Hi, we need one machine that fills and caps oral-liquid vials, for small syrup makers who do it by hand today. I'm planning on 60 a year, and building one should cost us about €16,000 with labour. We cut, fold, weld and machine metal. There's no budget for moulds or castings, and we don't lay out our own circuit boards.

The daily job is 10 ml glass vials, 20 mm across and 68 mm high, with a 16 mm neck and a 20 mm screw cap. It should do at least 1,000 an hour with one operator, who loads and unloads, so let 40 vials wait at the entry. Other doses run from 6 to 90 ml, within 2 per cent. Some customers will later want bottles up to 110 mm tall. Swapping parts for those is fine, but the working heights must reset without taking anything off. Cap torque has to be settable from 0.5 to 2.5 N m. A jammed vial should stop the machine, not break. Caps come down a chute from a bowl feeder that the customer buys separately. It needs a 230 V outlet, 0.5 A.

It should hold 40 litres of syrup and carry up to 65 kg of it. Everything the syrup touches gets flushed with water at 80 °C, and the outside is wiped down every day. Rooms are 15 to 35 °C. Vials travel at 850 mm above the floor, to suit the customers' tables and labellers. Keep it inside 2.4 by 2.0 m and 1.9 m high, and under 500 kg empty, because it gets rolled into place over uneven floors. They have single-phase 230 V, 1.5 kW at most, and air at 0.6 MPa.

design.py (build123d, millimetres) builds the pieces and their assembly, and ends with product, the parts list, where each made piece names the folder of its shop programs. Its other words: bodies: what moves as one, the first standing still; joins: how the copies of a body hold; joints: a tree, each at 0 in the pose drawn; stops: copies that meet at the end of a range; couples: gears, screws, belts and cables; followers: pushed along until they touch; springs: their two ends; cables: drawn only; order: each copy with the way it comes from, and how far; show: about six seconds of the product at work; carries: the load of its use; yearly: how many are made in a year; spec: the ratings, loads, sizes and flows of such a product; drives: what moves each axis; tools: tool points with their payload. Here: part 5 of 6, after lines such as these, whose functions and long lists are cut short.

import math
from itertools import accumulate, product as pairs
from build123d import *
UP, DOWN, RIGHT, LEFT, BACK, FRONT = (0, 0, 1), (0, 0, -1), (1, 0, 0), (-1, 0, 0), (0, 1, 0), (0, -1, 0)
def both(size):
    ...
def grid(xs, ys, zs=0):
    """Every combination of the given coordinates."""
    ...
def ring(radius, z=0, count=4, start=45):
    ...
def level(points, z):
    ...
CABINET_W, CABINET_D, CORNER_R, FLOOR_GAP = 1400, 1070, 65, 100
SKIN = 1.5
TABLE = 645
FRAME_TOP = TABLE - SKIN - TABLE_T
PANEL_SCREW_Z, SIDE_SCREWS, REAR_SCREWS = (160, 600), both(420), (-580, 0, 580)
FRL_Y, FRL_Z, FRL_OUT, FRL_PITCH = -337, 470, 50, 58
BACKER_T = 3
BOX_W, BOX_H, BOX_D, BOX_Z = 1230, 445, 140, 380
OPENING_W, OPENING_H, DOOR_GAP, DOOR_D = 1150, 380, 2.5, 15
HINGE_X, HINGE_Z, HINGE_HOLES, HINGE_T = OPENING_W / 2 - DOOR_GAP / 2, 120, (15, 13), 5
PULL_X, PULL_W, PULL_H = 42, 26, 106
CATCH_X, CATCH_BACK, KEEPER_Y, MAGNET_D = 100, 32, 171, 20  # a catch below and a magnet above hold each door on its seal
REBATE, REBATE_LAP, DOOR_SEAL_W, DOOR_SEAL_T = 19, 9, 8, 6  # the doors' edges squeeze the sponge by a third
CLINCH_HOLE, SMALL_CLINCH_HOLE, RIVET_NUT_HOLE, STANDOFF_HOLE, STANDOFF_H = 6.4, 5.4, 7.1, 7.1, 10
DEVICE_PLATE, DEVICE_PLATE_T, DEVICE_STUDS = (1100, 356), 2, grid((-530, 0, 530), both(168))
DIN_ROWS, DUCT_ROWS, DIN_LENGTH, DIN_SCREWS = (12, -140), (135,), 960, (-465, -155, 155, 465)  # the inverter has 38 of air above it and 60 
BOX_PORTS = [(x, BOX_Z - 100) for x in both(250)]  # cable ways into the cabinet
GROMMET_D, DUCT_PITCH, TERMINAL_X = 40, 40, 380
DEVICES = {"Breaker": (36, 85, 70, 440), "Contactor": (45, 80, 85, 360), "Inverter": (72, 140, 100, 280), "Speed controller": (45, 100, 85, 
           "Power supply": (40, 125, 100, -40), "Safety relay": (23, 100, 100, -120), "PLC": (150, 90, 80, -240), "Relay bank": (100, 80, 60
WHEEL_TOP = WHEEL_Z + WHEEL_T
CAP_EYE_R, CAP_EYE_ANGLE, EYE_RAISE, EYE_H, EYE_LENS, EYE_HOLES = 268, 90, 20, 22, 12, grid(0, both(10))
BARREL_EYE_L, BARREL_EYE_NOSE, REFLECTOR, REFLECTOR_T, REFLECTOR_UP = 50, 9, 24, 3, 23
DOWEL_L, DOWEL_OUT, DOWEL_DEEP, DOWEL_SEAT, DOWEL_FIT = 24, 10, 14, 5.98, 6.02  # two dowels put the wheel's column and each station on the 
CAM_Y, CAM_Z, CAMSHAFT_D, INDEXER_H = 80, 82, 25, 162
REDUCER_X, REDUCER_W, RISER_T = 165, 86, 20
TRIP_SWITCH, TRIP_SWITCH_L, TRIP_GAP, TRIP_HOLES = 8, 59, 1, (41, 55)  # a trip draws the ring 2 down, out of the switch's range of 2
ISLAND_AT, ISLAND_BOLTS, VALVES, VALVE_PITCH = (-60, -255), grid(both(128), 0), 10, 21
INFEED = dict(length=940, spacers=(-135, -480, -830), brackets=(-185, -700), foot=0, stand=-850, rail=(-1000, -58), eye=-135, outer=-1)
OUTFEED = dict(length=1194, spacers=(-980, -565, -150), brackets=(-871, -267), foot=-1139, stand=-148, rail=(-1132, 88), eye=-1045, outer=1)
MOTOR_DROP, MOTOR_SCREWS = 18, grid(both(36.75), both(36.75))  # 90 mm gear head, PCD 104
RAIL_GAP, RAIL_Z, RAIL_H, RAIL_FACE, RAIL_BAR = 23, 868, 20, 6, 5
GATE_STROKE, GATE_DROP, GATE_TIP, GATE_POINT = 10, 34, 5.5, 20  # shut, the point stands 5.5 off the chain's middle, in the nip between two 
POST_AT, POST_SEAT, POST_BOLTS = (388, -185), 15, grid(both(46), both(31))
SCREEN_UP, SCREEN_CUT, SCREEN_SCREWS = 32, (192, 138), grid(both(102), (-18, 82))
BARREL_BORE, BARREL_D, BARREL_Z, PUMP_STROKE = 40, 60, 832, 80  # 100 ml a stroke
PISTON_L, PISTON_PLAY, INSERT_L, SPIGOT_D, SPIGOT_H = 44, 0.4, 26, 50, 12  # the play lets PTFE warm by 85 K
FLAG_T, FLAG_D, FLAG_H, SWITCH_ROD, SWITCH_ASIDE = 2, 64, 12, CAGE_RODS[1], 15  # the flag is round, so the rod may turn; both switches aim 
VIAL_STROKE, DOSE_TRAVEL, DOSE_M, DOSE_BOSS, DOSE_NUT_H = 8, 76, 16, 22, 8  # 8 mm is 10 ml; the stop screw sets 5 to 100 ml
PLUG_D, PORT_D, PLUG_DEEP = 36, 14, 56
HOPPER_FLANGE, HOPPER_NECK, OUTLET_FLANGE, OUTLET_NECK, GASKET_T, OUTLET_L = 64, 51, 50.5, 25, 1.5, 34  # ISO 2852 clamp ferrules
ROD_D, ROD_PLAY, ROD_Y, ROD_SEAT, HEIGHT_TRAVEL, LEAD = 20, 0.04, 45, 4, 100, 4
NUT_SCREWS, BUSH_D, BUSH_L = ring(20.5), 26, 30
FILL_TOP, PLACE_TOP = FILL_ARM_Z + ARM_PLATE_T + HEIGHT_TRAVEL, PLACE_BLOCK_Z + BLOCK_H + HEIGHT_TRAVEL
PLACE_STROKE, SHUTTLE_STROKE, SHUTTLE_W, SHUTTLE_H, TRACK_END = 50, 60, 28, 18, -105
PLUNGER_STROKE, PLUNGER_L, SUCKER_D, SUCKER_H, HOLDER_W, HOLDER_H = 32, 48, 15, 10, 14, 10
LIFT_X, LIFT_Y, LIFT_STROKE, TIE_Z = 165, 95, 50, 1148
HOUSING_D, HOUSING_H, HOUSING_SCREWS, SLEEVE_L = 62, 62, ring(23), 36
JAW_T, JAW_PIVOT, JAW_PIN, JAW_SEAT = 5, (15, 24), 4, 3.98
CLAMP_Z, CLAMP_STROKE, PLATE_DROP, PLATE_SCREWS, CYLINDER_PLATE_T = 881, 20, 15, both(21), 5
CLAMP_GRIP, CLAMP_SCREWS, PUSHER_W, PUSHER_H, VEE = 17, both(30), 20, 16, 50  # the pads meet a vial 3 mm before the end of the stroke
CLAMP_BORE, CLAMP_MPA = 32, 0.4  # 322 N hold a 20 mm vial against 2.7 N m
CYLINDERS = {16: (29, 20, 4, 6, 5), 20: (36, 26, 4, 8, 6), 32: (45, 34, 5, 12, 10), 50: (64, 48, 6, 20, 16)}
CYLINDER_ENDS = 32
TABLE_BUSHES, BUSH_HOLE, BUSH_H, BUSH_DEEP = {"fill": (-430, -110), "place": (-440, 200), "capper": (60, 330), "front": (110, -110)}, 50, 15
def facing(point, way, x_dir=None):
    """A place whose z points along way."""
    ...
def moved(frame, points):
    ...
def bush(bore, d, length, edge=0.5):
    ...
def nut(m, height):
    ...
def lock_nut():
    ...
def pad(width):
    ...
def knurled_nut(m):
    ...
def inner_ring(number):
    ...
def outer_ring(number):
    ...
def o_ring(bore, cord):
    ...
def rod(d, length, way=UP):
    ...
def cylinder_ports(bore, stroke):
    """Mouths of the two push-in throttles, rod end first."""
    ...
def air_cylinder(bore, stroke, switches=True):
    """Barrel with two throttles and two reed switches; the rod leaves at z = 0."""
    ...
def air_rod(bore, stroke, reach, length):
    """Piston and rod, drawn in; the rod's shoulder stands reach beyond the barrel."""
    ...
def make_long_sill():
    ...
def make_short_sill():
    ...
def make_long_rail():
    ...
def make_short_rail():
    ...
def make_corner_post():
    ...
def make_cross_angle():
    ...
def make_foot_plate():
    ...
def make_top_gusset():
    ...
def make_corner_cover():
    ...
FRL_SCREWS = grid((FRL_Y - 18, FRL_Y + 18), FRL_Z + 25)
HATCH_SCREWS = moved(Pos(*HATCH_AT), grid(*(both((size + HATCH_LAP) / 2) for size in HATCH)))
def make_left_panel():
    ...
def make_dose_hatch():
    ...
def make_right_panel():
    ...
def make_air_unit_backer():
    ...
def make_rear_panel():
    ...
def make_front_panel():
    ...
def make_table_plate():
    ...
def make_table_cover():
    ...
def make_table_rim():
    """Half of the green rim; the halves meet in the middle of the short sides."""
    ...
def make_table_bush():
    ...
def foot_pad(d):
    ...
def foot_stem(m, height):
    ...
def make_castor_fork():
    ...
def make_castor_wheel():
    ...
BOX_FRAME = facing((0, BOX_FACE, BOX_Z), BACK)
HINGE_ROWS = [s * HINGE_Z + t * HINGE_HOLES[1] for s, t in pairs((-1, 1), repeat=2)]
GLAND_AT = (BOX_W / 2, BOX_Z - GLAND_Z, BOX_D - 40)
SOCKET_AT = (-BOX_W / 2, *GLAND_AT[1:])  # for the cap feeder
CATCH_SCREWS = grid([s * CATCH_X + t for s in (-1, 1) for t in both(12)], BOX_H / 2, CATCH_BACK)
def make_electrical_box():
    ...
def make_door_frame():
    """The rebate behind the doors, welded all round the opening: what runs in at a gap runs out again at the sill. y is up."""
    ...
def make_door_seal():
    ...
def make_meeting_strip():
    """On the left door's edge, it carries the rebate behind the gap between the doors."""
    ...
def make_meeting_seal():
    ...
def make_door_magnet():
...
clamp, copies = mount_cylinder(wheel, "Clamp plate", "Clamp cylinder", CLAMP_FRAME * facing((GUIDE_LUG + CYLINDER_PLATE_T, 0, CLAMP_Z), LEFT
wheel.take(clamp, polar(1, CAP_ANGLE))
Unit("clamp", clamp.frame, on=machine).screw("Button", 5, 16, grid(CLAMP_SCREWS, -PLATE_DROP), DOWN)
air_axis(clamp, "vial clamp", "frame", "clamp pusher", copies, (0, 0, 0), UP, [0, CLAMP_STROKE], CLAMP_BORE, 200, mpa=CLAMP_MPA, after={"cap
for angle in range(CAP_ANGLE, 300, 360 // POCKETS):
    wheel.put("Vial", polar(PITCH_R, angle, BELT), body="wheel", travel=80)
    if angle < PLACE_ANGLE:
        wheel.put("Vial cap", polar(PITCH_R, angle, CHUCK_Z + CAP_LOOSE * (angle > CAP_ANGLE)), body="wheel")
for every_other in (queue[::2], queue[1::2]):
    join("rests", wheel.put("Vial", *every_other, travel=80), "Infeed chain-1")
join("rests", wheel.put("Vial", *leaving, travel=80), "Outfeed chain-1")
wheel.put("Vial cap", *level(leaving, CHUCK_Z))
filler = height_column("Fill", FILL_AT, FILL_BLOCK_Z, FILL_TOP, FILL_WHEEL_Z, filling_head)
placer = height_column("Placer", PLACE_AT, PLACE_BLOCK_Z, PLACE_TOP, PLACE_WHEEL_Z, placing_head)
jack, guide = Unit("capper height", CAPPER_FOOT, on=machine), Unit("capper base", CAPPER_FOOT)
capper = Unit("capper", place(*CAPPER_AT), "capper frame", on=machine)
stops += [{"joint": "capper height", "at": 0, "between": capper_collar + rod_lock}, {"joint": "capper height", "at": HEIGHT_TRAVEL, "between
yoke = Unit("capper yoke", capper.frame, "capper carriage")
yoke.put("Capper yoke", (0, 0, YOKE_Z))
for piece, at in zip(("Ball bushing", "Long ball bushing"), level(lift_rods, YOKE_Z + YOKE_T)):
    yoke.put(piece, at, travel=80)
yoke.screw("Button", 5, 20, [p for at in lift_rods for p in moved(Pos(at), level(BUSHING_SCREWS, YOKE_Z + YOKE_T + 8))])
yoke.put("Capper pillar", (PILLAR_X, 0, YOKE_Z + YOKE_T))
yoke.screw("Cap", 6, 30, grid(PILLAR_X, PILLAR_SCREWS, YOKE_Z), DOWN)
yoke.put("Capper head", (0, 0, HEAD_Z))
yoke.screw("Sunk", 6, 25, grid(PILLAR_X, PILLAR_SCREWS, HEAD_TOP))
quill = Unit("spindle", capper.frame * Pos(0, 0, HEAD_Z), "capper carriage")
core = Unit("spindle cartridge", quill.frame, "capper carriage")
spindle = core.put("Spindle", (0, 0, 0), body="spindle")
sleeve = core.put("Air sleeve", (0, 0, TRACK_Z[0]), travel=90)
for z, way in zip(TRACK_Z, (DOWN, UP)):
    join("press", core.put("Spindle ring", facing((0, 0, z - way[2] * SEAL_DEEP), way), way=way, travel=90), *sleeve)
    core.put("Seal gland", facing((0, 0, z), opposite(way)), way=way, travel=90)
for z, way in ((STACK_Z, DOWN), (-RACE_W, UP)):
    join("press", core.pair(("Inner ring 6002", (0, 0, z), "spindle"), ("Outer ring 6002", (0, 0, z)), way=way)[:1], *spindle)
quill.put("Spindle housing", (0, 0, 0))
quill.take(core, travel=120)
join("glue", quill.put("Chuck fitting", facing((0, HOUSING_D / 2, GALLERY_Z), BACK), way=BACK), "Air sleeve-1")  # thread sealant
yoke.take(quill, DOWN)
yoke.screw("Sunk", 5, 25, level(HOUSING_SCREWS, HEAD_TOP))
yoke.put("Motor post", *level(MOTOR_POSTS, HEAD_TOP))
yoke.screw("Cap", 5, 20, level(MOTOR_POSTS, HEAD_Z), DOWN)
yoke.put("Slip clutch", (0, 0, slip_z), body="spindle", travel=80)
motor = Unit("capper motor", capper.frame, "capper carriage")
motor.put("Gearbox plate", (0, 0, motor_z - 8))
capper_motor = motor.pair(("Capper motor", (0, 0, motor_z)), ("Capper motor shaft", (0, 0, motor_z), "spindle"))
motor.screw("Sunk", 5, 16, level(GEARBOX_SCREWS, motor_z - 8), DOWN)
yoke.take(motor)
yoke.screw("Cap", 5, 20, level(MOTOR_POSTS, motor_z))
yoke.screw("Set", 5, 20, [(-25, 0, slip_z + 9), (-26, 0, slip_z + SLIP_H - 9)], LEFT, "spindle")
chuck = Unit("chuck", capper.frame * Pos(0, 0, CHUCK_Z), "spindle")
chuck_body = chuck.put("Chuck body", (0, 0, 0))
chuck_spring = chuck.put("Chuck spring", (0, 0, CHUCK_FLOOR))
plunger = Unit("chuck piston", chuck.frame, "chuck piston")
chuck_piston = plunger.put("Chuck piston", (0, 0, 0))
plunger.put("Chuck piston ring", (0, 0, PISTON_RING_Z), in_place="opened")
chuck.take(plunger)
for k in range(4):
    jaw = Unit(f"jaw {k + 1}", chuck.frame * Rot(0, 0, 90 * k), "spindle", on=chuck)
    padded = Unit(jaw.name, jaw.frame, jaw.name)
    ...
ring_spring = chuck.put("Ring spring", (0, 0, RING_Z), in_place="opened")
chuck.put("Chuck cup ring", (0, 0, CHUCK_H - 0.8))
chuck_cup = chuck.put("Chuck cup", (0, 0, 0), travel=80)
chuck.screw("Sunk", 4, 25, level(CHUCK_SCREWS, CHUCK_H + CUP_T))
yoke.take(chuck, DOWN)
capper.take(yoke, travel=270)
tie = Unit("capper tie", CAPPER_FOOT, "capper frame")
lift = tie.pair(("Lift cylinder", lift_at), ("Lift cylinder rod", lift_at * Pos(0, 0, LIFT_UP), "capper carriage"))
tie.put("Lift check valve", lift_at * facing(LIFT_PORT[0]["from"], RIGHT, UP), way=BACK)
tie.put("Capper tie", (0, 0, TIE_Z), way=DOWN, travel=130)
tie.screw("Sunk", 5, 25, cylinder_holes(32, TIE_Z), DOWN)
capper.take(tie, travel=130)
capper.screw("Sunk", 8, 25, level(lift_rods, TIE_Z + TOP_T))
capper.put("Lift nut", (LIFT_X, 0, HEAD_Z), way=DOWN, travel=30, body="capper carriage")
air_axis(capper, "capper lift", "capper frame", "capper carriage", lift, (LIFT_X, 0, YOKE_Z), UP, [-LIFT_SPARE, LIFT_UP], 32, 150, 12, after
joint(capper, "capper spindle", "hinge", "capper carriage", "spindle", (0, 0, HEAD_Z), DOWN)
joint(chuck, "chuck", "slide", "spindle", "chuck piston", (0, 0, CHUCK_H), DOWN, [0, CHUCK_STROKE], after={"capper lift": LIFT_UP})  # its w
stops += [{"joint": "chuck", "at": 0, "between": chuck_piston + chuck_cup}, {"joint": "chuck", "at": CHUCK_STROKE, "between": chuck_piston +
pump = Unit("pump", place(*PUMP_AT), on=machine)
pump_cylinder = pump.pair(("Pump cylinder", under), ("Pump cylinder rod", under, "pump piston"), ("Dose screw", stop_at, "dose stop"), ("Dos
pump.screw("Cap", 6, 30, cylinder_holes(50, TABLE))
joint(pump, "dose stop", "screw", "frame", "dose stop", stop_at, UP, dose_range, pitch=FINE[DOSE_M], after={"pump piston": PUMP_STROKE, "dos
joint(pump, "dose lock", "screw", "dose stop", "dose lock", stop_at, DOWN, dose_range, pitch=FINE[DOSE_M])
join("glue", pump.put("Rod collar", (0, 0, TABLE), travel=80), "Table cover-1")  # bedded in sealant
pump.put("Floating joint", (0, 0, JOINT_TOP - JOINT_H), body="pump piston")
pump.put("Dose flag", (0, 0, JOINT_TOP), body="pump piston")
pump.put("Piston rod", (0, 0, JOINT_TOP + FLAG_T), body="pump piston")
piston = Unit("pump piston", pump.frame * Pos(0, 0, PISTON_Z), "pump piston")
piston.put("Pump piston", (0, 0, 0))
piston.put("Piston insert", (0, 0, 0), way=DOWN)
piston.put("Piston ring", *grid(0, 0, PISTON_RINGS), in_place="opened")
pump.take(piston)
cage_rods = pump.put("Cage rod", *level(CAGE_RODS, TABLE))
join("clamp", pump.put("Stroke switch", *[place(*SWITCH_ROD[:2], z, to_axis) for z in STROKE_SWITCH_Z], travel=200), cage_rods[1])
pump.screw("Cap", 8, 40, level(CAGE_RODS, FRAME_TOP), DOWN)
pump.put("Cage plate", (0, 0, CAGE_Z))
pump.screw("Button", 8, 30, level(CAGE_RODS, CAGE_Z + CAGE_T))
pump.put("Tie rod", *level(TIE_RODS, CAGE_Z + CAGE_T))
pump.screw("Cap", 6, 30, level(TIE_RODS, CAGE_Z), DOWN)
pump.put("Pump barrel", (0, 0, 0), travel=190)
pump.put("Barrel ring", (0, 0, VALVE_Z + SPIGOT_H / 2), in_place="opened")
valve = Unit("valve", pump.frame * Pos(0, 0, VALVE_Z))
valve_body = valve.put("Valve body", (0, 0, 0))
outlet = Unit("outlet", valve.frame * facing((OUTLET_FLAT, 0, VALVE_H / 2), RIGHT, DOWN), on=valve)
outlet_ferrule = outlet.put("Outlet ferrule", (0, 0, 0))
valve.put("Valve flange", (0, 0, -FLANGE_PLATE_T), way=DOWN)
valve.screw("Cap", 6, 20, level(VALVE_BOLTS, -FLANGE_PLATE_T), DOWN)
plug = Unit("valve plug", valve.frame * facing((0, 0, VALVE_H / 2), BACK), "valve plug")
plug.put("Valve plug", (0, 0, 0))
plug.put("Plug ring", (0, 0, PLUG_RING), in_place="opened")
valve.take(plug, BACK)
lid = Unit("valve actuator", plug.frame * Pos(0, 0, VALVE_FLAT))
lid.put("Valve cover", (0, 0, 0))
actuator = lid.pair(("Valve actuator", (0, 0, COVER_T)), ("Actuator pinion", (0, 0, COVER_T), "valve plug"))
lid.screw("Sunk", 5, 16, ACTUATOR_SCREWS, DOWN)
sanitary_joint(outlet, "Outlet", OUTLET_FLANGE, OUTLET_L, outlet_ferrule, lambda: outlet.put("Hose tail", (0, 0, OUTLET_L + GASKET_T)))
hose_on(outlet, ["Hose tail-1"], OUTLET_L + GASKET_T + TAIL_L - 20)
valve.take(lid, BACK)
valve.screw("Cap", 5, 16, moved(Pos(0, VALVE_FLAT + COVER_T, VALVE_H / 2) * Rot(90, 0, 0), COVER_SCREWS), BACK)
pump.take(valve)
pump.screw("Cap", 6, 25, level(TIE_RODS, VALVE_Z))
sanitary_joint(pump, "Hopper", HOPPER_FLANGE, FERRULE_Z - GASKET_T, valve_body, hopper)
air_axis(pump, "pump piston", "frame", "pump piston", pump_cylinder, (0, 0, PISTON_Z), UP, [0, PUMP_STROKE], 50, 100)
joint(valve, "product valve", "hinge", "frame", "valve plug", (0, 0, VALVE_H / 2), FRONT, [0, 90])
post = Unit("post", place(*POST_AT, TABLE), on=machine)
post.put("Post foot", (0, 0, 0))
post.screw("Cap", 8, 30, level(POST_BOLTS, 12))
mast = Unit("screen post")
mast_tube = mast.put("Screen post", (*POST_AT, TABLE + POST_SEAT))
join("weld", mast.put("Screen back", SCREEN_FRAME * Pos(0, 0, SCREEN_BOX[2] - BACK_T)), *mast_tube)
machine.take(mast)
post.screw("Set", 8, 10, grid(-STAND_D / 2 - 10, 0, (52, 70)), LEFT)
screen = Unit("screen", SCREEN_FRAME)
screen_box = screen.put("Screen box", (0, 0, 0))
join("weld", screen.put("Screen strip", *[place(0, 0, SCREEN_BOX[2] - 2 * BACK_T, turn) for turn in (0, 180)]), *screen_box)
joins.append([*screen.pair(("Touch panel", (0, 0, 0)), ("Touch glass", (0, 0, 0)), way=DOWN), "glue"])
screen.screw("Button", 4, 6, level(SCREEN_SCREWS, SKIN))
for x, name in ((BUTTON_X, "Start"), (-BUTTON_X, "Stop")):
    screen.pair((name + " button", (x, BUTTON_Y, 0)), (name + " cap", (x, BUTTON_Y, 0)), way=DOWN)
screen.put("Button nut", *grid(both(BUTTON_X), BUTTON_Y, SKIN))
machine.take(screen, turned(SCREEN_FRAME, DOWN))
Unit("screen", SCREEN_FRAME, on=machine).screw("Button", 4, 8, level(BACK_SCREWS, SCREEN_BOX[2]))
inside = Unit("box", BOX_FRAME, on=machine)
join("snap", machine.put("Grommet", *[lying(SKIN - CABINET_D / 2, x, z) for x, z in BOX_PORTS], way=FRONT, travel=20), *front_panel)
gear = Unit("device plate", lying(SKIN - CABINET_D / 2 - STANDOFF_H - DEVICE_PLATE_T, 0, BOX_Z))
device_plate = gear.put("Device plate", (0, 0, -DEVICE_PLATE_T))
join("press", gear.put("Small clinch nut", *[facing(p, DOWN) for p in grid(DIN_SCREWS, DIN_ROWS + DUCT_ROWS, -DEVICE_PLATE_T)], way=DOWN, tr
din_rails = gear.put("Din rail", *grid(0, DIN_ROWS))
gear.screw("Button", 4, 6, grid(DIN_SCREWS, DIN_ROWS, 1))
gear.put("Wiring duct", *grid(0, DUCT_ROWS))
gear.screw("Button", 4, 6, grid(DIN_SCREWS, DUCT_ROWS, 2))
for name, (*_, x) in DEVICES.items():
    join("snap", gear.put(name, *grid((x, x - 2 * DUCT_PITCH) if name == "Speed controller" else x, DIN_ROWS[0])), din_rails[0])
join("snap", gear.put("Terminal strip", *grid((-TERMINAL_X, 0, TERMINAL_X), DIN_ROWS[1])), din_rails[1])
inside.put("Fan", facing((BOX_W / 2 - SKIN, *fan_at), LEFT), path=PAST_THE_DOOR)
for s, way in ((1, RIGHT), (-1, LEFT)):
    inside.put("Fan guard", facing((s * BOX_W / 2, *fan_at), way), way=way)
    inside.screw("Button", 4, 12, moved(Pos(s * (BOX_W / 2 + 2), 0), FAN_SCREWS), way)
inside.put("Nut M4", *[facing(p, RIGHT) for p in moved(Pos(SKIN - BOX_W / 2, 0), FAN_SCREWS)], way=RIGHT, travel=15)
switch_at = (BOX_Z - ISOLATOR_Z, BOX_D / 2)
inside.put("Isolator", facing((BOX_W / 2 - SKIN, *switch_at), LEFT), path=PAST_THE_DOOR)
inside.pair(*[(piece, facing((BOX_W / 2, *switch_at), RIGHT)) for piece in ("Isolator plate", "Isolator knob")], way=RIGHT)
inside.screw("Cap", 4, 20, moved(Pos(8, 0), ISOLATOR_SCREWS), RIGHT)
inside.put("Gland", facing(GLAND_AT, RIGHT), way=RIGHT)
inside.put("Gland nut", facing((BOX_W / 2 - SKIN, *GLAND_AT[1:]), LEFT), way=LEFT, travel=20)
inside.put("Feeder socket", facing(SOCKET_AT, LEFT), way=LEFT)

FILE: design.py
inside.put("Gland nut", facing((SKIN - BOX_W / 2, *SOCKET_AT[1:]), RIGHT), path=[(100, 0, 0), (0, 0, 60), (0, -200, 0)])
earth = (BOX_W / 2 - 120, BOX_H / 2, BOX_D / 2)
inside.screw("Hex", 5, 12, [earth], BACK)
inside.put("Earth lug", facing((earth[0], earth[1] - SKIN, earth[2]), FRONT), way=FRONT, travel=15)
inside.put("Earth washer", facing((earth[0], earth[1] - SKIN - 1, earth[2]), FRONT), way=FRONT, travel=15)
inside.put("Nut M5", facing((earth[0], earth[1] - SKIN - 1.6, earth[2]), FRONT), way=FRONT, travel=15)
machine.take(gear, FRONT, 160)
Unit("device plate", gear.frame, on=machine).screw("Button", 5, 8, DEVICE_STUDS)
DOOR_STUD = (HINGE_X - 60, 0)
DOOR_LOOP = [(465, 175, 40), (535, 175, 40), (535, 10, 40)]  # each door's earth lead hangs in a loop, with slack for the whole swing
catches = inside.put("Door catch", *grid(both(CATCH_X), BOX_H / 2 - SKIN), path=[(0, 0, 50), (0, -120, 0)])
inside.screw("Button", 4, 10, CATCH_SCREWS, BACK)
inside.put("Door magnet", *[facing(p, DOWN) for p in grid(both(CATCH_X), -KEEPER_Y, REBATE)], way=DOWN)
inside.screw("Sunk", 4, 20, grid(both(CATCH_X), -KEEPER_Y, 2 * SKIN + 1), DOWN)
join("glue", inside.put("Door seal", facing((0, 0, REBATE), DOWN), way=DOWN), *door_frame)
for s, name, catch in ((-1, "left door", catches[0]), (1, "right door", catches[1])):
    door = Unit(name, BOX_FRAME * Rot(0, 0, 90 - 90 * s), name)
    leaf = door.put("Door", (DOOR_X, 0, 0))
    keeper = door.put("Door keeper", *grid(CATCH_X, (s * KEEPER_Y, -s * KEEPER_Y), SKIN))
    join("weld", keeper, *leaf)  # spot welds
    if s < 0:
        edge = facing((DOOR_GAP / 2 + 2 * SKIN, 0, REBATE + SKIN), DOWN, FRONT)
        strip = door.put("Meeting strip", edge)
        join("weld", strip, *leaf)
        join("glue", door.put("Meeting seal", edge * Pos(0, 2 * SKIN, SKIN), way=LEFT, travel=20), *strip)
    join("press", door.put("Clinch nut", *grid(HINGE_X - HINGE_HOLES[0], HINGE_ROWS, SKIN)), *leaf)
    join("snap", door.put("Door pull", (DOOR_GAP / 2 + PULL_X - DOOR_GAP / 2, 0, 0), way=DOWN), *leaf)
    join("weld", door.put("Earth stud", (*DOOR_STUD, SKIN)), *leaf)  # stud weld
    for piece, z in (("Earth lug", 1), ("Earth washer", 2), ("Nut M5", 2.6)):
        door.put(piece, (*DOOR_STUD, SKIN + z))
    hinges = [door.pair(("Hinge fixed leaf", (HINGE_X, y, 0), "frame"), ("Hinge door leaf", (HINGE_X, y, 0)), way=DOWN) for y in both(HINGE_Z)]
    door.screw("Sunk", 5, 10, grid(HINGE_X - HINGE_HOLES[0], HINGE_ROWS, -HINGE_T), DOWN)
    machine.take(door, FRONT)
    Unit(name, door.frame, on=machine).screw("Sunk", 5, 10, grid(HINGE_X + HINGE_HOLES[0], HINGE_ROWS, -HINGE_T), DOWN)
    joint(door, name, "hinge", "frame", name, (HINGE_X, 0, -HINGE_T), FRONT, [0, 180], **({"after": {"right door": 90}} if s < 0 else {}))
    stops += [{"joint": name, "at": 0, "between": [keeper[0], catch]}, {"joint": name, "at": 180, "between": hinges[0]}]

# Panels and air unit
right = Unit("right panel")
right_panel = right.put("Right panel", facing((CABINET_W / 2 - SKIN, 0, 0), RIGHT))
join("snap", right.put("Tube grommet", facing((CABINET_W / 2 - SKIN, FRL_Y + FRL_PITCH + 42, FRL_Z), RIGHT), way=RIGHT, travel=20), *right_panel)
air = Pos(CABINET_W / 2 + FRL_OUT, FRL_Y, FRL_Z)
right.pair(("Air unit body", air), ("Air unit bowl", air), ("Air unit bowl", air * Pos(0, FRL_PITCH)), ("Air unit knob", air), ("Air gauge", air * facing((26, 0, 0), RIGHT)),
           ("Gauge dial", air * facing((62, 0, 0), RIGHT)), ("Air inlet", air * facing((0, -30, 0), FRONT)), way=RIGHT)
right.put("Air unit backer", facing((CABINET_W / 2 - SKIN - BACKER_T, 0, 0), RIGHT), way=LEFT)
right.screw("Button", 5, 10, [(CABINET_W / 2 - SKIN - BACKER_T, y, z) for y, z, _ in FRL_SCREWS], LEFT)
machine.take(right, RIGHT)
left = Unit("left panel", facing((SKIN - CABINET_W / 2, 0, 0), LEFT, FRONT))
left_panel = left.put("Left panel", (0, 0, 0))
join("press", left.put("Clinch nut", *[facing(p, DOWN) for p in HATCH_SCREWS], way=DOWN, travel=10), *left_panel)
left.put("Dose hatch", (0, 0, SKIN))
left.screw("Button", 5, 8, level(HATCH_SCREWS, 2 * SKIN))
machine.take(left, LEFT)
machine.put("Rear panel", facing((0, CABINET_D / 2 - SKIN, 0), BACK, LEFT), way=BACK)
machine.screw("Button", 5, 10, grid(CABINET_W / 2, SIDE_SCREWS, PANEL_SCREW_Z), RIGHT)
machine.screw("Button", 5, 10, grid(-CABINET_W / 2, SIDE_SCREWS, PANEL_SCREW_Z), LEFT)
machine.screw("Button", 5, 10, grid(REAR_SCREWS, CABINET_D / 2, PANEL_SCREW_Z), BACK)
PLUG_AT = (100, CABINET_D / 2 + 60, 18)
machine.put("Mains plug", facing(PLUG_AT, BACK))

# Cables and tubes
AIR, LEAD_BLACK, LEAD_GREY, EARTH = "#2f6fdc plastic", "black rubber", "grey plastic", "#7fb52a plastic"


def cable(d, finish, *route, sweep=70):
    """A run from corner to corner, each rounded as widely as its legs allow. A body's name puts what follows on that body;
    the two corners on either side of the name then make one free loop."""
    body, nodes = "frame", []
    for item in route:
        if isinstance(item, str):
            body = item
        else:
            nodes.append((body, Vector(*item)))
    legs = [b - a for (_, a), (_, b) in zip(nodes, nodes[1:])]
    room = [leg.length * (1 if k in (0, len(legs) - 1) else 0.5) for k, leg in enumerate(legs)]
    marks = [(*nodes[0], legs[0])]
    for k, (on, at) in enumerate(nodes[1:-1]):
        loops = on != nodes[k][0], on != nodes[k + 2][0]
        for side, leg, free, space in zip((-1, 1), legs[k:], loops, room[k:]):
            if not free:
                marks.append((on, at + leg.normalized() * side * (space if any(loops) else min(sweep, *room[k:k + 2])), leg))
    marks.append((*nodes[-1], legs[-1]))
    kept = [mark for mark, after in zip(marks, marks[1:]) if (after[1] - mark[1]).length > 1] + marks[-1:]
    return {"d": d, "finish": finish, "through": [[on, [round(v, 2) for v in at], [round(v, 4) for v in leg.normalized()]] for on, at, leg in kept]}


def entry(copy, point, way, lead=30):
    """The last two corners of a run that ends at a point of this copy, coming from way."""
    name, number = copy.rsplit("-", 1)
    return moved(places[name][int(number) - 1], [tuple(Vector(*point) + Vector(way) * lead), point])


def slots(radius, count, start=0):
    return iter(ring(radius, 0, count, start))


bush_slots = {name: slots(14, 10) for name in TABLE_BUSHES}
port_slots, valve_ports, heights = (slots(15, 21), slots(10, 4, 45)), iter(moved(drive.frame * Pos(*ISLAND_AT), grid(VALVE_X, both(9), 69))), iter(range(440, 610, 4))


def riser(d, finish, lead, name, top, *route, slot=None):
    """From its lead up to a level of its own, across the cabinet, straight up through a table bush and along the route."""
    x, y, _ = Vector(*TABLE_BUSHES[name]) + Vector(*(slot or next(bush_slots[name])))
    z = next(heights)
    return cable(d, finish, *lead, (*lead[-1][:2], z), (x, y, z), (x, y, top), *route, sweep=min(70, top - TABLE - BUSH_H, TABLE - BUSH_DEEP - z))


def tube(name, top, *route, alone=False):
    """An air tube from the next valve port; alone, it takes a valve whose other port is plugged."""
    start = next(valve_ports)
    if alone:
        next(valve_ports)
    return riser(6, AIR, [start], name, top, *route)


def terminal(name, upper, slot=0, depth=30):
    """A screw terminal of a device on the upper rail, in line with a slot of the duct."""
    _, h, _, x = DEVICES[name]
    return (x + slot * DUCT_PITCH, DIN_ROWS[0] + (h / 2 if upper else -h / 2), depth)


def link(a, b, depth, finish=LEAD_GREY):
    """A pair of wires between two devices, by the duct."""
    ends = [terminal(name, True, slot, depth) for name, slot in (a, b)]
    return cable(3.5, finish, *moved(gear.frame, [ends[0], *[(p[0], DUCT_ROWS[0], depth) for p in ends], ends[1]]), sweep=12)


def into_cabinet(side, front, depth):
    """From points in front of the device plate through one of its two ports."""
    x, y, _ = Vector(BOX_PORTS[side][0], BOX_PORTS[side][1] - BOX_Z) + Vector(*next(port_slots[side]))
    return moved(gear.frame, [*front, (x, y, depth), (x, y, -90)])


def motor_lead(driver, slot=0):
    x, y, depth = terminal(driver, False, slot)
    return into_cabinet(1, [(x, y, depth), (x, DIN_ROWS[1] + 32, depth), (x, DIN_ROWS[1] + 32, 105)], 105)


field_terminals = iter([x + d for x in (-TERMINAL_X, 0) for d in range(-60, 61, 12)])


def field_lead():
    x = next(field_terminals)
    return into_cabinet(0, [(x, DIN_ROWS[1] + 18, 33.6), (x, DIN_ROWS[1] + 18, 90)], 90)


def sensor(name, top, *route):
    return riser(4, LEAD_BLACK, field_lead(), name, top, *route)


def below(d, *route):
    """A signal cable that rises inside the cabinet, then follows the route."""
    lead, z = field_lead(), next(heights)
    return cable(d, LEAD_BLACK, *lead, (*lead[-1][:2], z), (*route[0][:2], z), *route)


def ports(copy, bore, stroke, lead=30):
    return [entry(copy, p, RIGHT, lead + 10 * k) for k, p in enumerate(cylinder_ports(bore, stroke))]


def reeds(copy, bore, stroke):
    return entry(copy, (0, CYLINDERS[bore][0] / 2 + 3, 10 - stroke - CYLINDER_ENDS), BACK, 20)


def to_screen(d, dx, copy, point):
    return below(d, (POST_AT[0] + dx, POST_AT[1], POST_TOP + 60), *entry(copy, point, UP, 24))


def pump_tube(end):
    start = next(valve_ports)
    return cable(6, AIR, start, (*start[:2], end[0][2]), *end)


gland, isolator = moved(BOX_FRAME, [GLAND_AT, (BOX_W / 2 - 50, *switch_at)])
earth_lug, index_lead, island_lead = inside.at(earth[0] + 5, earth[1] - SKIN - 0.5, earth[2]), into_cabinet(1, [terminal("Inverter", False, -0.5)], 30), field_lead()
air_out, air_in = (CABINET_W / 2 + FRL_OUT - 20, FRL_Y + FRL_PITCH + 42, FRL_Z), entry("Valve island-1", (136, 18, 19), RIGHT, 200)

# Supply rails and what hangs on them
#   230 V 1-phase, 10 A: plug, 3 x 1.5 mm2 cord, gland, Isolator, Breaker C10 with 30 mA earth leakage trip; the earth core ends on the Earth lug.
#     From there earth goes to the Terminal strips, to a stud on each door, and in their cables to the motors.
#     The Contactor feeds all four drivers; the Safety relay holds it in. The Stop button or an open door drops it and the dump valve;
#     the Start button's second contact resets it. These contacts reach the relay by the middle Terminal strip.
#     Index motor 0.37 kW, 1.9 A (2.5 A peak): Inverter, 4 x 1.5 mm2, right port.
#     Conveyor motors 90 W, 0.8 A each: a Speed controller each, run by a contact of the Relay bank; 5 x 0.75 mm2, right port and front bush.
#     Capper motor 100 W, 2 A peak, with Hall sensors: Capper driver, hybrid cable in conduit, right port and capper bush.
#     Cap bowl, sold apart, to 0.5 A: from the Contactor by a contact of the Relay bank, 3 x 0.75 mm2 to the Feeder socket.
#   24 V, 5 A: Power supply, from the Breaker. It feeds PLC (0.5 A), Safety relay, Relay bank, Touch panel (0.35 A) and Fan (0.1 A).
#     Ten valves and the dump valve, 0.1 A each: PLC outputs by the Relay bank, one 14-core cable to the Valve island.
#     Three Glass eyes (queue, exit, vial before the filler), two Photo eyes (cap on the vial, caps in the magazine), two Timing switches, the Trip switch,
#     two Stroke switches, the reed switches of six cylinders and the Start button: PLC inputs, a 4 mm cable each from the Terminal strips by the left port.
#     The Pump cylinder's sensor: the PLC's analogue input, the same way. Touch panel and both buttons: up the Screen post.
#     The wheel steps only while the Trip switch is on, the queue is there, the last vial has passed the exit eye and that eye is clear, and the magazine has caps.
#   Air, 0.6 MPa: Air unit, 8 mm tube to the Valve island, where sealed regulators hold the pump's valve at 0.6 and the vial clamp's at 0.4; 6 mm tubes from a valve each to the seven cylinders, the actuator, the chuck and
#     the pick head (by the ejector). The Lift cylinder's upper port is vented; its valve's second tube opens the Lift check valve,
#     so the head stays where it is when the air is dumped.
#   Product: 8 mm braided silicone hose from the Hose tail by the Drip valve to the Nozzle barb.
cables = [
    cable(9, LEAD_BLACK, PLUG_AT, (PLUG_AT[0], 300, PLUG_AT[2]), (672, 200, 85), (672, -450, 85), (728, -500, 90), (712, gland[1], gland[2] - 15), (gland[0] + 50, *gland[1:]), (isolator[0], *gland[1:]), (isolator[0], isolator[1], isolator[2] - 24), sweep=45),
    cable(3, EARTH, (gland[0] - 9, gland[1], gland[2] - 4), (gland[0] - 40, gland[1], gland[2] - 4), (earth_lug[0] + 25, earth_lug[1], earth_lug[2] + 3), earth_lug),
    cable(3, EARTH, (earth_lug[0] - 10, *earth_lug[1:]), (TERMINAL_X + 64, earth_lug[1], earth_lug[2] + 5), *entry("Terminal strip-3", (64, -18, 33.6), UP, 24), sweep=12),
    *[cable(3, EARTH, *entry(f"Terminal strip-{k}", (s * 76, 18, 33.6), UP, 50)[::-1], *[inside.at(s * x, y, z) for x, y, z in DOOR_LOOP], f"{name} door", *entry(f"Earth lug-{lug}", (5, 0, 0.5), (1, 0, 0.5), 25))
      for s, k, name, lug in ((-1, 1, "left", 2), (1, 3, "right", 3))],
    cable(5, LEAD_GREY, (*isolator[:2], isolator[2] + 24), (*isolator[:2], BOX_Z - 55), *moved(gear.frame, [(DEVICES["Breaker"][3], -55, 30), terminal("Breaker", False)])),
    link(("Breaker", 0), ("Contactor", 0), 16), link(("Breaker", 0), ("Power supply", 0), 44),
    link(("Contactor", 0), ("Inverter", 0), 22), link(("Inverter", 0), ("Speed controller", 0), 16), link(("Speed controller", 0), ("Speed controller", -2), 22), link(("Speed controller", -2), ("Capper driver", 0), 16),
    link(("Power supply", 0), ("Safety relay", 0), 16, "red plastic"), link(("Safety relay", 0), ("PLC", 1), 22, "red plastic"), link(("PLC", -1), ("Relay bank", 0), 16, "red plastic"), link(("Safety relay", 0), ("Contactor", 0), 38, "red plastic"),
    link(("PLC", 1), ("Inverter", 0), 28), link(("PLC", 0), ("Capper driver", 0), 44),
    link(("Relay bank", -1), ("Speed controller", 0), 34), link(("Relay bank", 1), ("Speed controller", -2), 40), link(("Contactor", 0), ("Relay bank", -1), 25),
    cable(6, LEAD_GREY, *moved(gear.frame, [terminal("Relay bank", False, -1), *grid((DEVICES["Relay bank"][3] - DUCT_PITCH, -520), DIN_ROWS[1] + 60, 30)]), *entry("Feeder socket-1", (0, 0, -14), DOWN, 50)),
    cable(5, LEAD_GREY, *moved(gear.frame, [terminal("Safety relay", False), *grid((DEVICES["Safety relay"][3], -72), DIN_ROWS[1] + 60, 30), (-72, DIN_ROWS[1] + 22, 30)])),
    *[cable(3, LEAD_GREY, *entry(f"Door catch-{k}", (0, -20, CATCH_BACK + 10), UP, 15)[::-1], *entry("Terminal strip-2", (s * 56, -18, 33.6), UP, 20)) for k, s in ((1, -1), (2, 1))],
    *[cable(2, colour, *moved(gear.frame, [terminal("Power supply", True, 0, depth), *grid((DEVICES["Power supply"][3], 520), DUCT_ROWS[0], depth)]), *entry("Fan-1", (-39, depth - 33, 25), UP), sweep=12) for colour, depth in (("red plastic", 32), ("black plastic", 34.5))],

    *[cable(7, LEAD_GREY, *moved(gear.frame, [terminal(name, False, slot), (x, DIN_ROWS[1] + 22, 30)])) for name, slot, x in (("Relay bank", 0, DEVICES["Relay bank"][3]), ("Power supply", 0, DEVICES["Power supply"][3]))],
    *[cable(7, LEAD_GREY, *moved(gear.frame, [(x, DIN_ROWS[0] - 36, 56), (x, DIN_ROWS[0] - 36, 108), (to, DIN_ROWS[1] - 18, 108), (to, DIN_ROWS[1] - 18, 33.6)])) for x, to in ((-290, -TERMINAL_X), (-190, 0))],
    cable(8, LEAD_BLACK, *index_lead, (*index_lead[-1][:2], 405), *entry("Index motor-1", (REDUCER_X, CAM_Y - 190, WORM_Z + 85), FRONT, 200)),
    riser(7, LEAD_BLACK, motor_lead("Speed controller"), "front", 695, *entry("Conveyor motor-1", (0, -MOTOR_DROP - 45, 130), FRONT, 48), slot=(0, 4)),
    riser(7, LEAD_BLACK, motor_lead("Speed controller", -2), "front", 700, (270, -110, 700), (310, -54, 738), (1105, -54, 738), (1140, -68, 738), *entry("Conveyor motor-2", (-45, -MOTOR_DROP, 110), LEFT, 60), slot=(0, -4)),
    riser(14, LEAD_BLACK, motor_lead("Capper driver"), "capper", 880, (-45, 290, 1000), "capper carriage", (70, 190, 1090), *entry("Capper motor-1", (0, 30, 130), BACK, 60), slot=(0, 0)),
    cable(7, LEAD_BLACK, *island_lead, *entry("Valve island-1", (-118, 0, 19), LEFT, 45)),
    *[below(4, *entry(f"Timing switch-{k}", (0, 0, 50), UP)) for k in (1, 2)],
    below(4, *entry("Trip switch-1", (0, TRIP_SWITCH_L, 0), BACK, 50)),
    below(4, pump.at(0, 90, FRAME_TOP + PUMP_TAIL - 16), *entry("Pump cylinder-1", PUMP_SENSOR_END, DOWN, 20)),
    to_screen(7, 0, "Touch panel-1", (0, SCREEN_UP, 30)), to_screen(4, 6, "Stop button-1", (0, 0, 44)), to_screen(4, -6, "Start button-1", (0, 0, 44)),
    cable(8, AIR, air_out, (500, *air_out[1:]), *air_in),
    *[pump_tube(end) for end in ports("Pump cylinder-1", 50, PUMP_STROKE, 60)],
    *[sensor("fill", 680 + 8 * k, (-660, -180 - 12 * k, 680 + 8 * k), (*end[0][:2], 680 + 8 * k), *end) for k in (0, 1) for end in [entry(f"Stroke switch-{k + 1}", (-24, SWITCH_ASIDE, 0), LEFT, 20 + 10 * k)]],
    *[tube("fill", 1010 + 12 * k, (-350 - 12 * k, -150, 1062), *entry("Valve actuator-1", p, RIGHT, 70 + 12 * k)) for k, p in enumerate(ACTUATOR_PORTS)],
    *[tube("fill", 1010, (-420, -100, 1075 + 15 * k), "fill carriage", (-360 + 8 * k, -15, 1150 + 30 * k), *entry("Nozzle cylinder-1", p, LEFT, 30)) for k, p in enumerate(NOZZLE_PORTS)],
    sensor("fill", 1010, (-412, -104, 1105), "fill carriage", (-350, 30, 1190), *entry("Nozzle cylinder-1", (0, 18, 70), BACK)),
    *[sensor("fill", 700, (*end[0][:2], 700), *end) for k in (1, 3) for end in [entry(f"Glass eye-{k}", (0, 0, BARREL_EYE_L), UP, 40)]],
    *[sensor("capper", 690, (*end[0][:2], 690), *end) for end in [entry("Glass eye-2", (0, 0, BARREL_EYE_L), UP, 40)]],
    cable(12, "#6d9bd8 plastic", *entry("Hose tail-1", (0, 0, TAIL_L), UP, 70)[::-1], (-310, -300, 1050), "nozzle", (-265, -215, 1060), *entry("Drip valve-1", (0, 0, DRIP_BODY + 20), UP, 50)),
    *[tube("place", 760, (-520 - 10 * k, 220, 860), "placer carriage", *end) for k, end in enumerate(ports("Shuttle cylinder-1", 16, SHUTTLE_STROKE, 50))],
    sensor("place", 760, (-500, 170, 820), "placer carriage", (-540, 108, 990), *reeds("Shuttle cylinder-1", 16, SHUTTLE_STROKE)),
    *[tube("place", 860, (-520, 170, 950 + 12 * k), "placer carriage", (-420, 137, 1060 + 50 * k), *end) for k, end in enumerate(ports("Placer cylinder-1", 20, PLACE_STROKE))],
    sensor("place", 860, (-520, 190, 1000), "placer carriage", (-420, 149, 1100), *entry("Placer cylinder-1", (*PLACER_REED, -PLACE_STROKE - 16), RIGHT)),
    sensor("place", 860, (-520, 130, 990), "placer carriage", (-420, 108, 1090), *entry("Photo eye-2", (7, 0, 8), RIGHT)),
    tube("place", 860, (-540, 150, 1030), "suction cup", (-330, 55, 1020), *entry("Vacuum fitting-1", (0, 0, 16), UP), alone=True),
    *[tube("front", 700 + 8 * k, (160 - 12 * k, -320, 700 + 8 * k), (140 - 12 * k, end[0][1], RAIL_Z), *end) for k, end in enumerate(ports("Gate cylinder-1", 16, GATE_STROKE))],
    sensor("front", 690, (125, -300, 690), (110, -310, 905), *reeds("Gate cylinder-1", 16, GATE_STROKE)),
    *[tube("capper", 720 + 10 * k, (*end[0][:2], 720 + 10 * k), *end) for k, end in enumerate(ports("Clamp cylinder-1", CLAMP_BORE, CLAMP_STROKE, 24))],
    sensor("capper", 750, (280, 170, 750), (310, 187, 922), *reeds("Clamp cylinder-1", CLAMP_BORE, CLAMP_STROKE)),
    tube("capper", 1000, (40, 400, 1100), "capper frame", (90, 380, TIE_Z + 38), *entry("Lift check valve-1", (0, 0, CHECK_L), UP, 70)),
    tube("capper", 1000, (30, 410, 1130), "capper frame", (110, 350, TIE_Z + 80), *entry("Lift check valve-1", (-22, 0, 16), LEFT, 35)),
    sensor("capper", 1000, (50, 420, 1160), "capper frame", (200, 370, TIE_Z + 90), *reeds("Lift cylinder-1", 32, LIFT_STROKE)),
    tube("capper", 880, (-20, 300, 1000), "capper carriage", *entry("Chuck fitting-1", (0, 0, 16), UP, 70), alone=True),
    sensor("capper", WHEEL_TOP + EYE_RAISE + 8, *entry("Photo eye-1", (7, 0, 8), RIGHT)),
]

S304, S316, ALU, PROFILE, POM, SHAFTING, V0 = "stainless steel 304", "stainless steel 316", "aluminium 6061-T6", "aluminium 6063-T6", "acetal (POM)", "hardened shaft steel", "PC-ABS V0"
CLINCH_STEEL = "stainless steel 420"  # clinch nuts and standoffs are the hardened stainless kind that is sold for 304 sheet
STEEL, POLISHED, BEAM, BLACK, WHITE, GREEN = "stainless steel", "polished stainless steel", "stainless steel", "black plastic", "#f4f4f2 plastic", "#3fcf9d plastic"


def made(material, finish=None, **more):
    return {"material": material, "finish": finish or ("aluminium" if material in (ALU, PROFILE) else STEEL), **more}


def bought(name, finish=None, grams=None, taps=None, **more):
    return {"bought": name, **{key: value for key, value in (("finish", finish), ("grams", grams), ("threads", taps)) if value}, **more}


def copies_of(name, piece):
    return [at * piece for at in places[name]]


if __name__ == "__main__":
    assembly = Compound(children=[
        *copies_of("Nut M4", nut(4, 3.2)),  # Nut M4
        *copies_of("Lock nut M8", lock_nut()),  # Lock nut M8
        *copies_of("Nut M12", nut(12, 10.8)),  # Nut M12
        *copies_of("Nut M16", nut(16, 14.8)),  # Nut M16
        *copies_of("Switch nut", nut(12, 6)),  # Switch nut
        *copies_of("Gland nut", nut(16, 8)),  # Gland nut
        *copies_of("Thumb nut", knurled_nut(6)),  # Thumb nut
        *copies_of("Dose nut", nut(DOSE_M, DOSE_NUT_H)),  # Dose nut
        *copies_of("Guide stud", rod(6, 35, DOWN)),  # Guide stud
        *copies_of("Guide washer", bush(6.4, 18, 1.6, 0)),  # Guide washer
        *copies_of("Dose screw", make_dose_screw()),  # Dose screw
        *copies_of("Jaw pin", rod(JAW_PIN, 20)),  # Jaw pin
        *copies_of("Wheel pin", rod(8, 28)),  # Wheel pin
        *copies_of("Table dowel", rod(6, DOWEL_L)),  # Table dowel
        *copies_of("Earth washer", bush(5.3, 10, 0.6, 0)),  # Earth washer
        *copies_of("Washer M8", bush(8.4, 16, 1.6, 0)),  # Washer M8
        *copies_of("End washer", bush(8.4, 34, 3, 0)),  # End washer
        *copies_of("Inner ring 6001", inner_ring(6001)),  # Inner ring 6001
        *copies_of("Outer ring 6001", outer_ring(6001)),  # Outer ring 6001
        *copies_of("Inner ring 6002", inner_ring(6002)),  # Inner ring 6002
        *copies_of("Outer ring 6002", outer_ring(6002)),  # Outer ring 6002
        *copies_of("Inner ring 6205", inner_ring(6205)),  # Inner ring 6205
        *copies_of("Outer ring 6205", outer_ring(6205)),  # Outer ring 6205
        *copies_of("Piston ring", o_ring(34.4, 3.1)),  # Piston ring
        *copies_of("Barrel ring", o_ring(45, 3)),  # Barrel ring
        *copies_of("Plug ring", o_ring(31, 3)),  # Plug ring
        *copies_of("Spindle ring", bush(2 * SEAL_TRACK, SEAL_D + 0.06, SEAL_W, 0.3)),  # Spindle ring
        *copies_of("Chuck piston ring", o_ring(28.4, 2)),  # Chuck piston ring
        *copies_of("Chuck cup ring", o_ring(33, 2)),  # Chuck cup ring
        *copies_of("Ring spring", o_ring(37.5, 3)),  # Ring spring
        *copies_of("Long sill", make_long_sill()),  # Long sill
        *copies_of("Short sill", make_short_sill()),  # Short sill
        *copies_of("Long rail", make_long_rail()),  # Long rail
        *copies_of("Short rail", make_short_rail()),  # Short rail
        *copies_of("Corner post", make_corner_post()),  # Corner post
        *copies_of("Cross angle", make_cross_angle()),  # Cross angle
        *copies_of("Foot plate", make_foot_plate()),  # Foot plate
        *copies_of("Top gusset", make_top_gusset()),  # Top gusset
        *copies_of("Corner cover", make_corner_cover()),  # Corner cover
        *copies_of("Left panel", make_left_panel()),  # Left panel
        *copies_of("Dose hatch", make_dose_hatch()),  # Dose hatch
        *copies_of("Right panel", make_right_panel()),  # Right panel
        *copies_of("Air unit backer", make_air_unit_backer()),  # Air unit backer
        *copies_of("Rear panel", make_rear_panel()),  # Rear panel
        *copies_of("Front panel", make_front_panel()),  # Front panel
        *copies_of("Table plate", make_table_plate()),  # Table plate
        *copies_of("Table cover", make_table_cover()),  # Table cover
        *copies_of("Table rim", make_table_rim()),  # Table rim
        *copies_of("Table bush", make_table_bush()),  # Table bush
        *copies_of("Foot pad", foot_pad(82)),  # Foot pad
        *copies_of("Foot stem", foot_stem(16, 135)),  # Foot stem
        *copies_of("Stand pad", foot_pad(62)),  # Stand pad
        *copies_of("Stand stem", foot_stem(12, 117)),  # Stand stem
        *copies_of("Castor fork", make_castor_fork()),  # Castor fork
        *copies_of("Castor wheel", make_castor_wheel()),  # Castor wheel
        *copies_of("Electrical box", make_electrical_box()),  # Electrical box

        *copies_of("Door frame", make_door_frame()),  # Door frame
        *copies_of("Door seal", make_door_seal()),  # Door seal
        *copies_of("Meeting strip", make_meeting_strip()),  # Meeting strip
        *copies_of("Meeting seal", make_meeting_seal()),  # Meeting seal
        *copies_of("Door magnet", make_door_magnet()),  # Door magnet
        *copies_of("Door", make_door()),  # Door
        *copies_of("Door keeper", make_door_keeper()),  # Door keeper
        *copies_of("Door catch", make_door_catch()),  # Door catch
        *copies_of("Door pull", make_door_pull()),  # Door pull
        *copies_of("Hinge fixed leaf", make_hinge_fixed_leaf()),  # Hinge fixed leaf
        *copies_of("Hinge door leaf", make_hinge_door_leaf()),  # Hinge door leaf
        *copies_of("Rivet nut", make_rivet_nut()),  # Rivet nut
        *copies_of("Earth stud", make_earth_stud()),  # Earth stud
        *copies_of("Clinch nut", clinch_nut(5, CLINCH_HOLE, 8.7)),  # Clinch nut
        *copies_of("Small clinch nut", clinch_nut(4, SMALL_CLINCH_HOLE, 7.9)),  # Small clinch nut
        *copies_of("Standoff", bush(5, STANDOFF_HOLE, STANDOFF_H, 0)),  # Standoff
        *copies_of("Nut M5", nut(5, 4.7)),  # Nut M5
        *copies_of("Earth lug", bush(5.3, 10, 1, 0)),  # Earth lug
        *copies_of("Fan", make_fan()),  # Fan
        *copies_of("Fan guard", make_fan_guard()),  # Fan guard
        *copies_of("Isolator", make_isolator()),  # Isolator
        *copies_of("Isolator plate", make_isolator_plate()),  # Isolator plate
        *copies_of("Isolator knob", make_isolator_knob()),  # Isolator knob
        *copies_of("Gland", make_gland()),  # Gland
        *copies_of("Feeder socket", make_feeder_socket()),  # Feeder socket
        *copies_of("Mains plug", make_mains_plug()),  # Mains plug
        *copies_of("Grommet", grommet(GROMMET_D, GROMMET_D + 10)),  # Grommet
        *copies_of("Tube grommet", grommet(8.5, 14)),  # Tube grommet
        *copies_of("Device plate", make_device_plate()),  # Device plate
        *copies_of("Din rail", make_din_rail()),  # Din rail
        *copies_of("Wiring duct", make_wiring_duct()),  # Wiring duct
        *copies_of("Breaker", din_device(*DEVICES["Breaker"][:3])),  # Breaker
        *copies_of("Contactor", din_device(*DEVICES["Contactor"][:3])),  # Contactor
        *copies_of("Inverter", din_device(*DEVICES["Inverter"][:3])),  # Inverter
        *copies_of("Speed controller", din_device(*DEVICES["Speed controller"][:3])),  # Speed controller
        *copies_of("Capper driver", din_device(*DEVICES["Capper driver"][:3])),  # Capper driver
        *copies_of("Power supply", din_device(*DEVICES["Power supply"][:3])),  # Power supply
        *copies_of("Safety relay", din_device(*DEVICES["Safety relay"][:3])),  # Safety relay
        *copies_of("PLC", din_device(*DEVICES["PLC"][:3])),  # PLC
        *copies_of("Relay bank", din_device(*DEVICES["Relay bank"][:3])),  # Relay bank
        *copies_of("Terminal strip", din_device(160, 44, 48)),  # Terminal strip
        *copies_of("Air unit body", make_air_unit_body()),  # Air unit body
        *copies_of("Air unit bowl", make_air_unit_bowl()),  # Air unit bowl
        *copies_of("Air unit knob", make_air_unit_knob()),  # Air unit knob
        *copies_of("Air gauge", make_air_gauge()),  # Air gauge
        *copies_of("Gauge dial", rod(46, 1)),  # Gauge dial
        *copies_of("Air inlet", bush(8, 22, 34, 1)),  # Air inlet
        *copies_of("Screen box", make_screen_box()),  # Screen box
        *copies_of("Screen strip", make_screen_strip()),  # Screen strip
        *copies_of("Screen back", make_screen_back()),  # Screen back
        *copies_of("Screen post", make_screen_post()),  # Screen post
        *copies_of("Post foot", make_post_foot()),  # Post foot
        *copies_of("Touch panel", make_touch_panel()),  # Touch panel
        *copies_of("Touch glass", make_touch_glass()),  # Touch glass
        *copies_of("Start cap", make_start_cap()),  # Start cap
        *copies_of("Stop cap", make_stop_cap()),  # Stop cap
        *copies_of("Start button", button_body()),  # Start button
        *copies_of("Stop button", button_body()),  # Stop button
        *copies_of("Button nut", bush(22, 29, 6)),  # Button nut
        *copies_of("Drive plate", make_drive_plate()),  # Drive plate
        *copies_of("Reducer riser", make_reducer_riser()),  # Reducer riser
        *copies_of("Indexer housing", make_indexer_housing()),  # Indexer housing
        *copies_of("Indexer turret", make_indexer_turret()),  # Indexer turret
        *copies_of("Indexer camshaft", make_indexer_camshaft()),  # Indexer camshaft
        *copies_of("Index motor", make_index_motor()),  # Index motor
        *copies_of("Index worm wheel", make_index_worm_wheel()),  # Index worm wheel
        *copies_of("Timing cam", make_timing_cam()),  # Timing cam
        *copies_of("Switch bracket", make_switch_bracket()),  # Switch bracket
        *copies_of("Trip bracket", make_trip_bracket()),  # Trip bracket
        *copies_of("Trip switch", make_trip_switch()),  # Trip switch
        *copies_of("Timing switch", rod(12, 50)),  # Timing switch
        *copies_of("Valve island", make_valve_island()),  # Valve island
        *copies_of("Overload clutch", make_overload_clutch()),  # Overload clutch
        *copies_of("Wheel shaft", make_wheel_shaft()),  # Wheel shaft
        *copies_of("Key", make_key()),  # Key
        *copies_of("Wheel column", make_wheel_column()),  # Wheel column
        *copies_of("Bearing cap", make_bearing_cap()),  # Bearing cap
        *copies_of("Wheel hub", make_wheel_hub()),  # Wheel hub
        *copies_of("Star wheel", make_star_wheel()),  # Star wheel
        *copies_of("Cover disc", make_cover_disc()),  # Cover disc
        *copies_of("Slide plate", make_slide_plate()),  # Slide plate
        *copies_of("Outer guide", make_outer_guide()),  # Outer guide
        *copies_of("Guide post", make_guide_post()),  # Guide post
        *copies_of("Guide spacer", make_guide_spacer()),  # Guide spacer
        *copies_of("Photo eye", make_photo_eye()),  # Photo eye
        *copies_of("Glass eye", make_glass_eye()),  # Glass eye
        *copies_of("Reflector", make_reflector()),  # Reflector
        *copies_of("Eye bracket", make_eye_bracket()),  # Eye bracket
        *copies_of("Lane bracket", make_lane_bracket()),  # Lane bracket
        *copies_of("Stripper", make_stripper()),  # Stripper
        *copies_of("Stripper mount", make_stripper_mount()),  # Stripper mount
        *copies_of("Shuttle plate", make_shuttle_plate()),  # Shuttle plate
        *copies_of("Clamp plate", make_clamp_plate()),  # Clamp plate
        *copies_of("Gate plate", make_gate_plate()),  # Gate plate
        *copies_of("Clamp pusher", make_clamp_pusher()),  # Clamp pusher
        *copies_of("Gate pin", make_gate_pin()),  # Gate pin
        *copies_of("Clamp pad", pad(PUSHER_H - 2)),  # Clamp pad
        *copies_of("Eye spacer", bush(3.2, 7, EYE_RAISE, 0)),  # Eye spacer
        *copies_of("Gate cylinder", air_cylinder(16, GATE_STROKE)),  # Gate cylinder
        *copies_of("Gate cylinder rod", air_rod(16, GATE_STROKE, SHORT_REACH, 10)),  # Gate cylinder rod
        *copies_of("Clamp cylinder", air_cylinder(CLAMP_BORE, CLAMP_STROKE)),  # Clamp cylinder
        *copies_of("Clamp cylinder rod", air_rod(CLAMP_BORE, CLAMP_STROKE, SHORT_REACH, 10)),  # Clamp cylinder rod
        *copies_of("Vial", make_vial()),  # Vial
        *copies_of("Vial cap", make_vial_cap()),  # Vial cap
        *copies_of("Infeed side", make_infeed_side()),  # Infeed side
        *copies_of("Outfeed side", make_outfeed_side()),  # Outfeed side
        *copies_of("Upper spacer", make_upper_spacer()),  # Upper spacer
        *copies_of("Lower spacer", make_lower_spacer()),  # Lower spacer
        *copies_of("Return roller", make_return_roller()),  # Return roller
        *copies_of("Beam saddle", make_beam_saddle()),  # Beam saddle
        *copies_of("Return shoe", make_return_shoe()),  # Return shoe
        *copies_of("Beam leg", make_beam_leg()),  # Beam leg
        *copies_of("Leg plate", make_leg_plate()),  # Leg plate
        *copies_of("Infeed strip carrier", make_infeed_strip_carrier()),  # Infeed strip carrier
        *copies_of("Outfeed strip carrier", make_outfeed_strip_carrier()),  # Outfeed strip carrier
        *copies_of("Infeed wear strip", make_infeed_wear_strip()),  # Infeed wear strip
        *copies_of("Outfeed wear strip", make_outfeed_wear_strip()),  # Outfeed wear strip
        *copies_of("Infeed chain", slat_chain(INFEED)),  # Infeed chain
        *copies_of("Outfeed chain", slat_chain(OUTFEED)),  # Outfeed chain
        *copies_of("Sprocket", make_sprocket()),  # Sprocket
        *copies_of("Drive shaft", make_drive_shaft()),  # Drive shaft
        *copies_of("Bearing flange", make_bearing_flange()),  # Bearing flange
        *copies_of("Motor plate", make_motor_plate()),  # Motor plate
        *copies_of("Conveyor motor", make_conveyor_motor()),  # Conveyor motor
        *copies_of("Conveyor motor shaft", make_conveyor_motor_shaft()),  # Conveyor motor shaft
        *copies_of("Idler shaft", make_idler_shaft()),  # Idler shaft
        *copies_of("Idler", make_idler()),  # Idler
        *copies_of("Idler sleeve", make_idler_sleeve()),  # Idler sleeve
        *copies_of("Take up plate", make_take_up_plate()),  # Take up plate
        *copies_of("Beam end", make_beam_end()),  # Beam end
        *copies_of("Dead plate", make_dead_plate()),  # Dead plate
        *copies_of("Sprocket guard", make_sprocket_guard()),  # Sprocket guard
        *copies_of("Infeed rail", make_infeed_rail()),  # Infeed rail
        *copies_of("Outfeed rail", make_outfeed_rail()),  # Outfeed rail
        *copies_of("Outfeed near rail", make_outfeed_near_rail()),  # Outfeed near rail
        *copies_of("Infeed rail face", make_infeed_rail_face()),  # Infeed rail face
        *copies_of("Outfeed rail face", make_outfeed_rail_face()),  # Outfeed rail face
        *copies_of("Outfeed near rail face", make_outfeed_near_rail_face()),  # Outfeed near rail face
        *copies_of("Rail block", make_rail_block()),  # Rail block
        *copies_of("Rail rod", make_rail_rod()),  # Rail rod
        *copies_of("Rod clamp base", rod_clamp_half(0, ROD_AXIS - 0.5)),  # Rod clamp base
        *copies_of("Rod clamp", rod_clamp_half(ROD_AXIS + 0.5, 2 * ROD_AXIS)),  # Rod clamp
        *copies_of("Stand tube", make_stand_tube()),  # Stand tube
        *copies_of("Stand head", make_stand_head()),  # Stand head
        *copies_of("Bipod", make_bipod()),  # Bipod
        *copies_of("Cage rod", make_cage_rod()),  # Cage rod
        *copies_of("Tie rod", make_tie_rod()),  # Tie rod
        *copies_of("Cage plate", make_cage_plate()),  # Cage plate
        *copies_of("Valve flange", make_valve_flange()),  # Valve flange
        *copies_of("Pump barrel", make_pump_barrel()),  # Pump barrel
        *copies_of("Pump piston", make_pump_piston()),  # Pump piston
        *copies_of("Piston insert", bush(12, 16, INSERT_L, 0)),  # Piston insert
        *copies_of("Piston rod", make_piston_rod()),  # Piston rod
        *copies_of("Dose flag", make_dose_flag()),  # Dose flag
        *copies_of("Stroke switch", make_stroke_switch()),  # Stroke switch
        *copies_of("Rod collar", make_rod_collar()),  # Rod collar
        *copies_of("Floating joint", make_floating_joint()),  # Floating joint
        *copies_of("Pump cylinder", make_pump_cylinder()),  # Pump cylinder
        *copies_of("Pump cylinder rod", air_rod(50, PUMP_STROKE, PUMP_REACH, 20)),  # Pump cylinder rod
        *copies_of("Valve body", make_valve_body()),  # Valve body
        *copies_of("Valve plug", make_valve_plug()),  # Valve plug
        *copies_of("Valve cover", make_valve_cover()),  # Valve cover
        *copies_of("Valve actuator", make_valve_actuator()),  # Valve actuator
        *copies_of("Actuator pinion", make_actuator_pinion()),  # Actuator pinion
        *copies_of("Outlet ferrule", make_outlet_ferrule()),  # Outlet ferrule
        *copies_of("Hose tail", make_hose_tail()),  # Hose tail
        *copies_of("Hopper clamp", clamp_half(HOPPER_FLANGE, HOPPER_NECK)),  # Hopper clamp
        *copies_of("Outlet clamp", clamp_half(OUTLET_FLANGE, OUTLET_NECK)),  # Outlet clamp
        *copies_of("Hopper gasket", clamp_gasket(HOPPER_NECK - 3, HOPPER_FLANGE)),  # Hopper gasket
        *copies_of("Outlet gasket", clamp_gasket(PORT_D, OUTLET_FLANGE)),  # Outlet gasket
        *copies_of("Hose end", bush(9, 12.6, 20, 0)),  # Hose end
        *copies_of("Hose link", bush(9, 12.6, 40, 0)),  # Hose link
        *copies_of("Hose clip", bush(12.1, 13.3, 7, 0)),  # Hose clip
        *copies_of("Clamp wing screw", wing_screw(6, 22)),  # Clamp wing screw
        *copies_of("Lock screw", wing_screw(8, 30)),  # Lock screw
        *copies_of("Hopper ferrule", make_hopper_ferrule()),  # Hopper ferrule
        *copies_of("Hopper cone", make_hopper_cone()),  # Hopper cone
        *copies_of("Hopper wall", make_hopper_wall()),  # Hopper wall
        *copies_of("Hopper rim", make_hopper_rim()),  # Hopper rim
        *copies_of("Fill rod", make_fill_rod()),  # Fill rod
        *copies_of("Placer rod", make_placer_rod()),  # Placer rod
        *copies_of("Capper rod", make_capper_rod()),  # Capper rod
        *copies_of("Column base", make_column_base()),  # Column base
        *copies_of("Fill top", make_fill_top()),  # Fill top
        *copies_of("Placer top", make_placer_top()),  # Placer top
        *copies_of("Screw bush", make_screw_bush()),  # Screw bush
        *copies_of("Rod bush", bush(ROD_D, BUSH_D + 0.05, BUSH_L)),  # Rod bush
        *copies_of("Carriage block", make_carriage_block()),  # Carriage block
        *copies_of("Fill screw", lead_screw(FILL_TOP, FILL_WHEEL_Z)),  # Fill screw
        *copies_of("Fill nut", lead_nut()),  # Fill nut
        *copies_of("Placer screw", lead_screw(PLACE_TOP, PLACE_WHEEL_Z)),  # Placer screw
        *copies_of("Placer nut", lead_nut()),  # Placer nut
        *copies_of("Stop collar", make_stop_collar()),  # Stop collar
        *copies_of("Screw collar", make_screw_collar()),  # Screw collar
        *copies_of("Handwheel", make_handwheel()),  # Handwheel
        *copies_of("Splash guard", make_splash_guard()),  # Splash guard
        *copies_of("Nozzle arm", make_nozzle_arm()),  # Nozzle arm
        *copies_of("Nozzle riser", make_nozzle_riser()),  # Nozzle riser
        *copies_of("Nozzle shelf", make_nozzle_shelf()),  # Nozzle shelf
        *copies_of("Nozzle cylinder", make_nozzle_cylinder()),  # Nozzle cylinder
        *copies_of("Nozzle cylinder rod", make_nozzle_cylinder_rod()),  # Nozzle cylinder rod
        *copies_of("Nozzle", make_nozzle()),  # Nozzle
        *copies_of("Needle", make_needle()),  # Needle
        *copies_of("Nozzle barb", make_nozzle_barb()),  # Nozzle barb
        *copies_of("Drip valve", make_drip_valve()),  # Drip valve
        *copies_of("Face plate", make_face_plate()),  # Face plate
        *copies_of("Face spacer", make_face_spacer()),  # Face spacer
        *copies_of("Carriage cheek", make_carriage_cheek()),  # Carriage cheek
        *copies_of("Placer shelf", make_placer_shelf()),  # Placer shelf
        *copies_of("Cap track", make_cap_track()),  # Cap track
        *copies_of("Cap shuttle", make_cap_shuttle()),  # Cap shuttle
        *copies_of("Magazine block", make_magazine_block()),  # Magazine block
        *copies_of("Magazine tube", make_magazine_tube()),  # Magazine tube
        *copies_of("Pick head", make_pick_head()),  # Pick head
        *copies_of("Plunger bush", bush(6.1, 12, PLUNGER_L, 0)),  # Plunger bush
        *copies_of("Plunger", make_plunger()),  # Plunger
        *copies_of("Suction cup", make_suction_cup()),  # Suction cup
        *copies_of("Vacuum fitting", push_fitting(0)),  # Vacuum fitting
        *copies_of("Chuck fitting", push_fitting(HOUSING_D / 2 - 16)),  # Chuck fitting
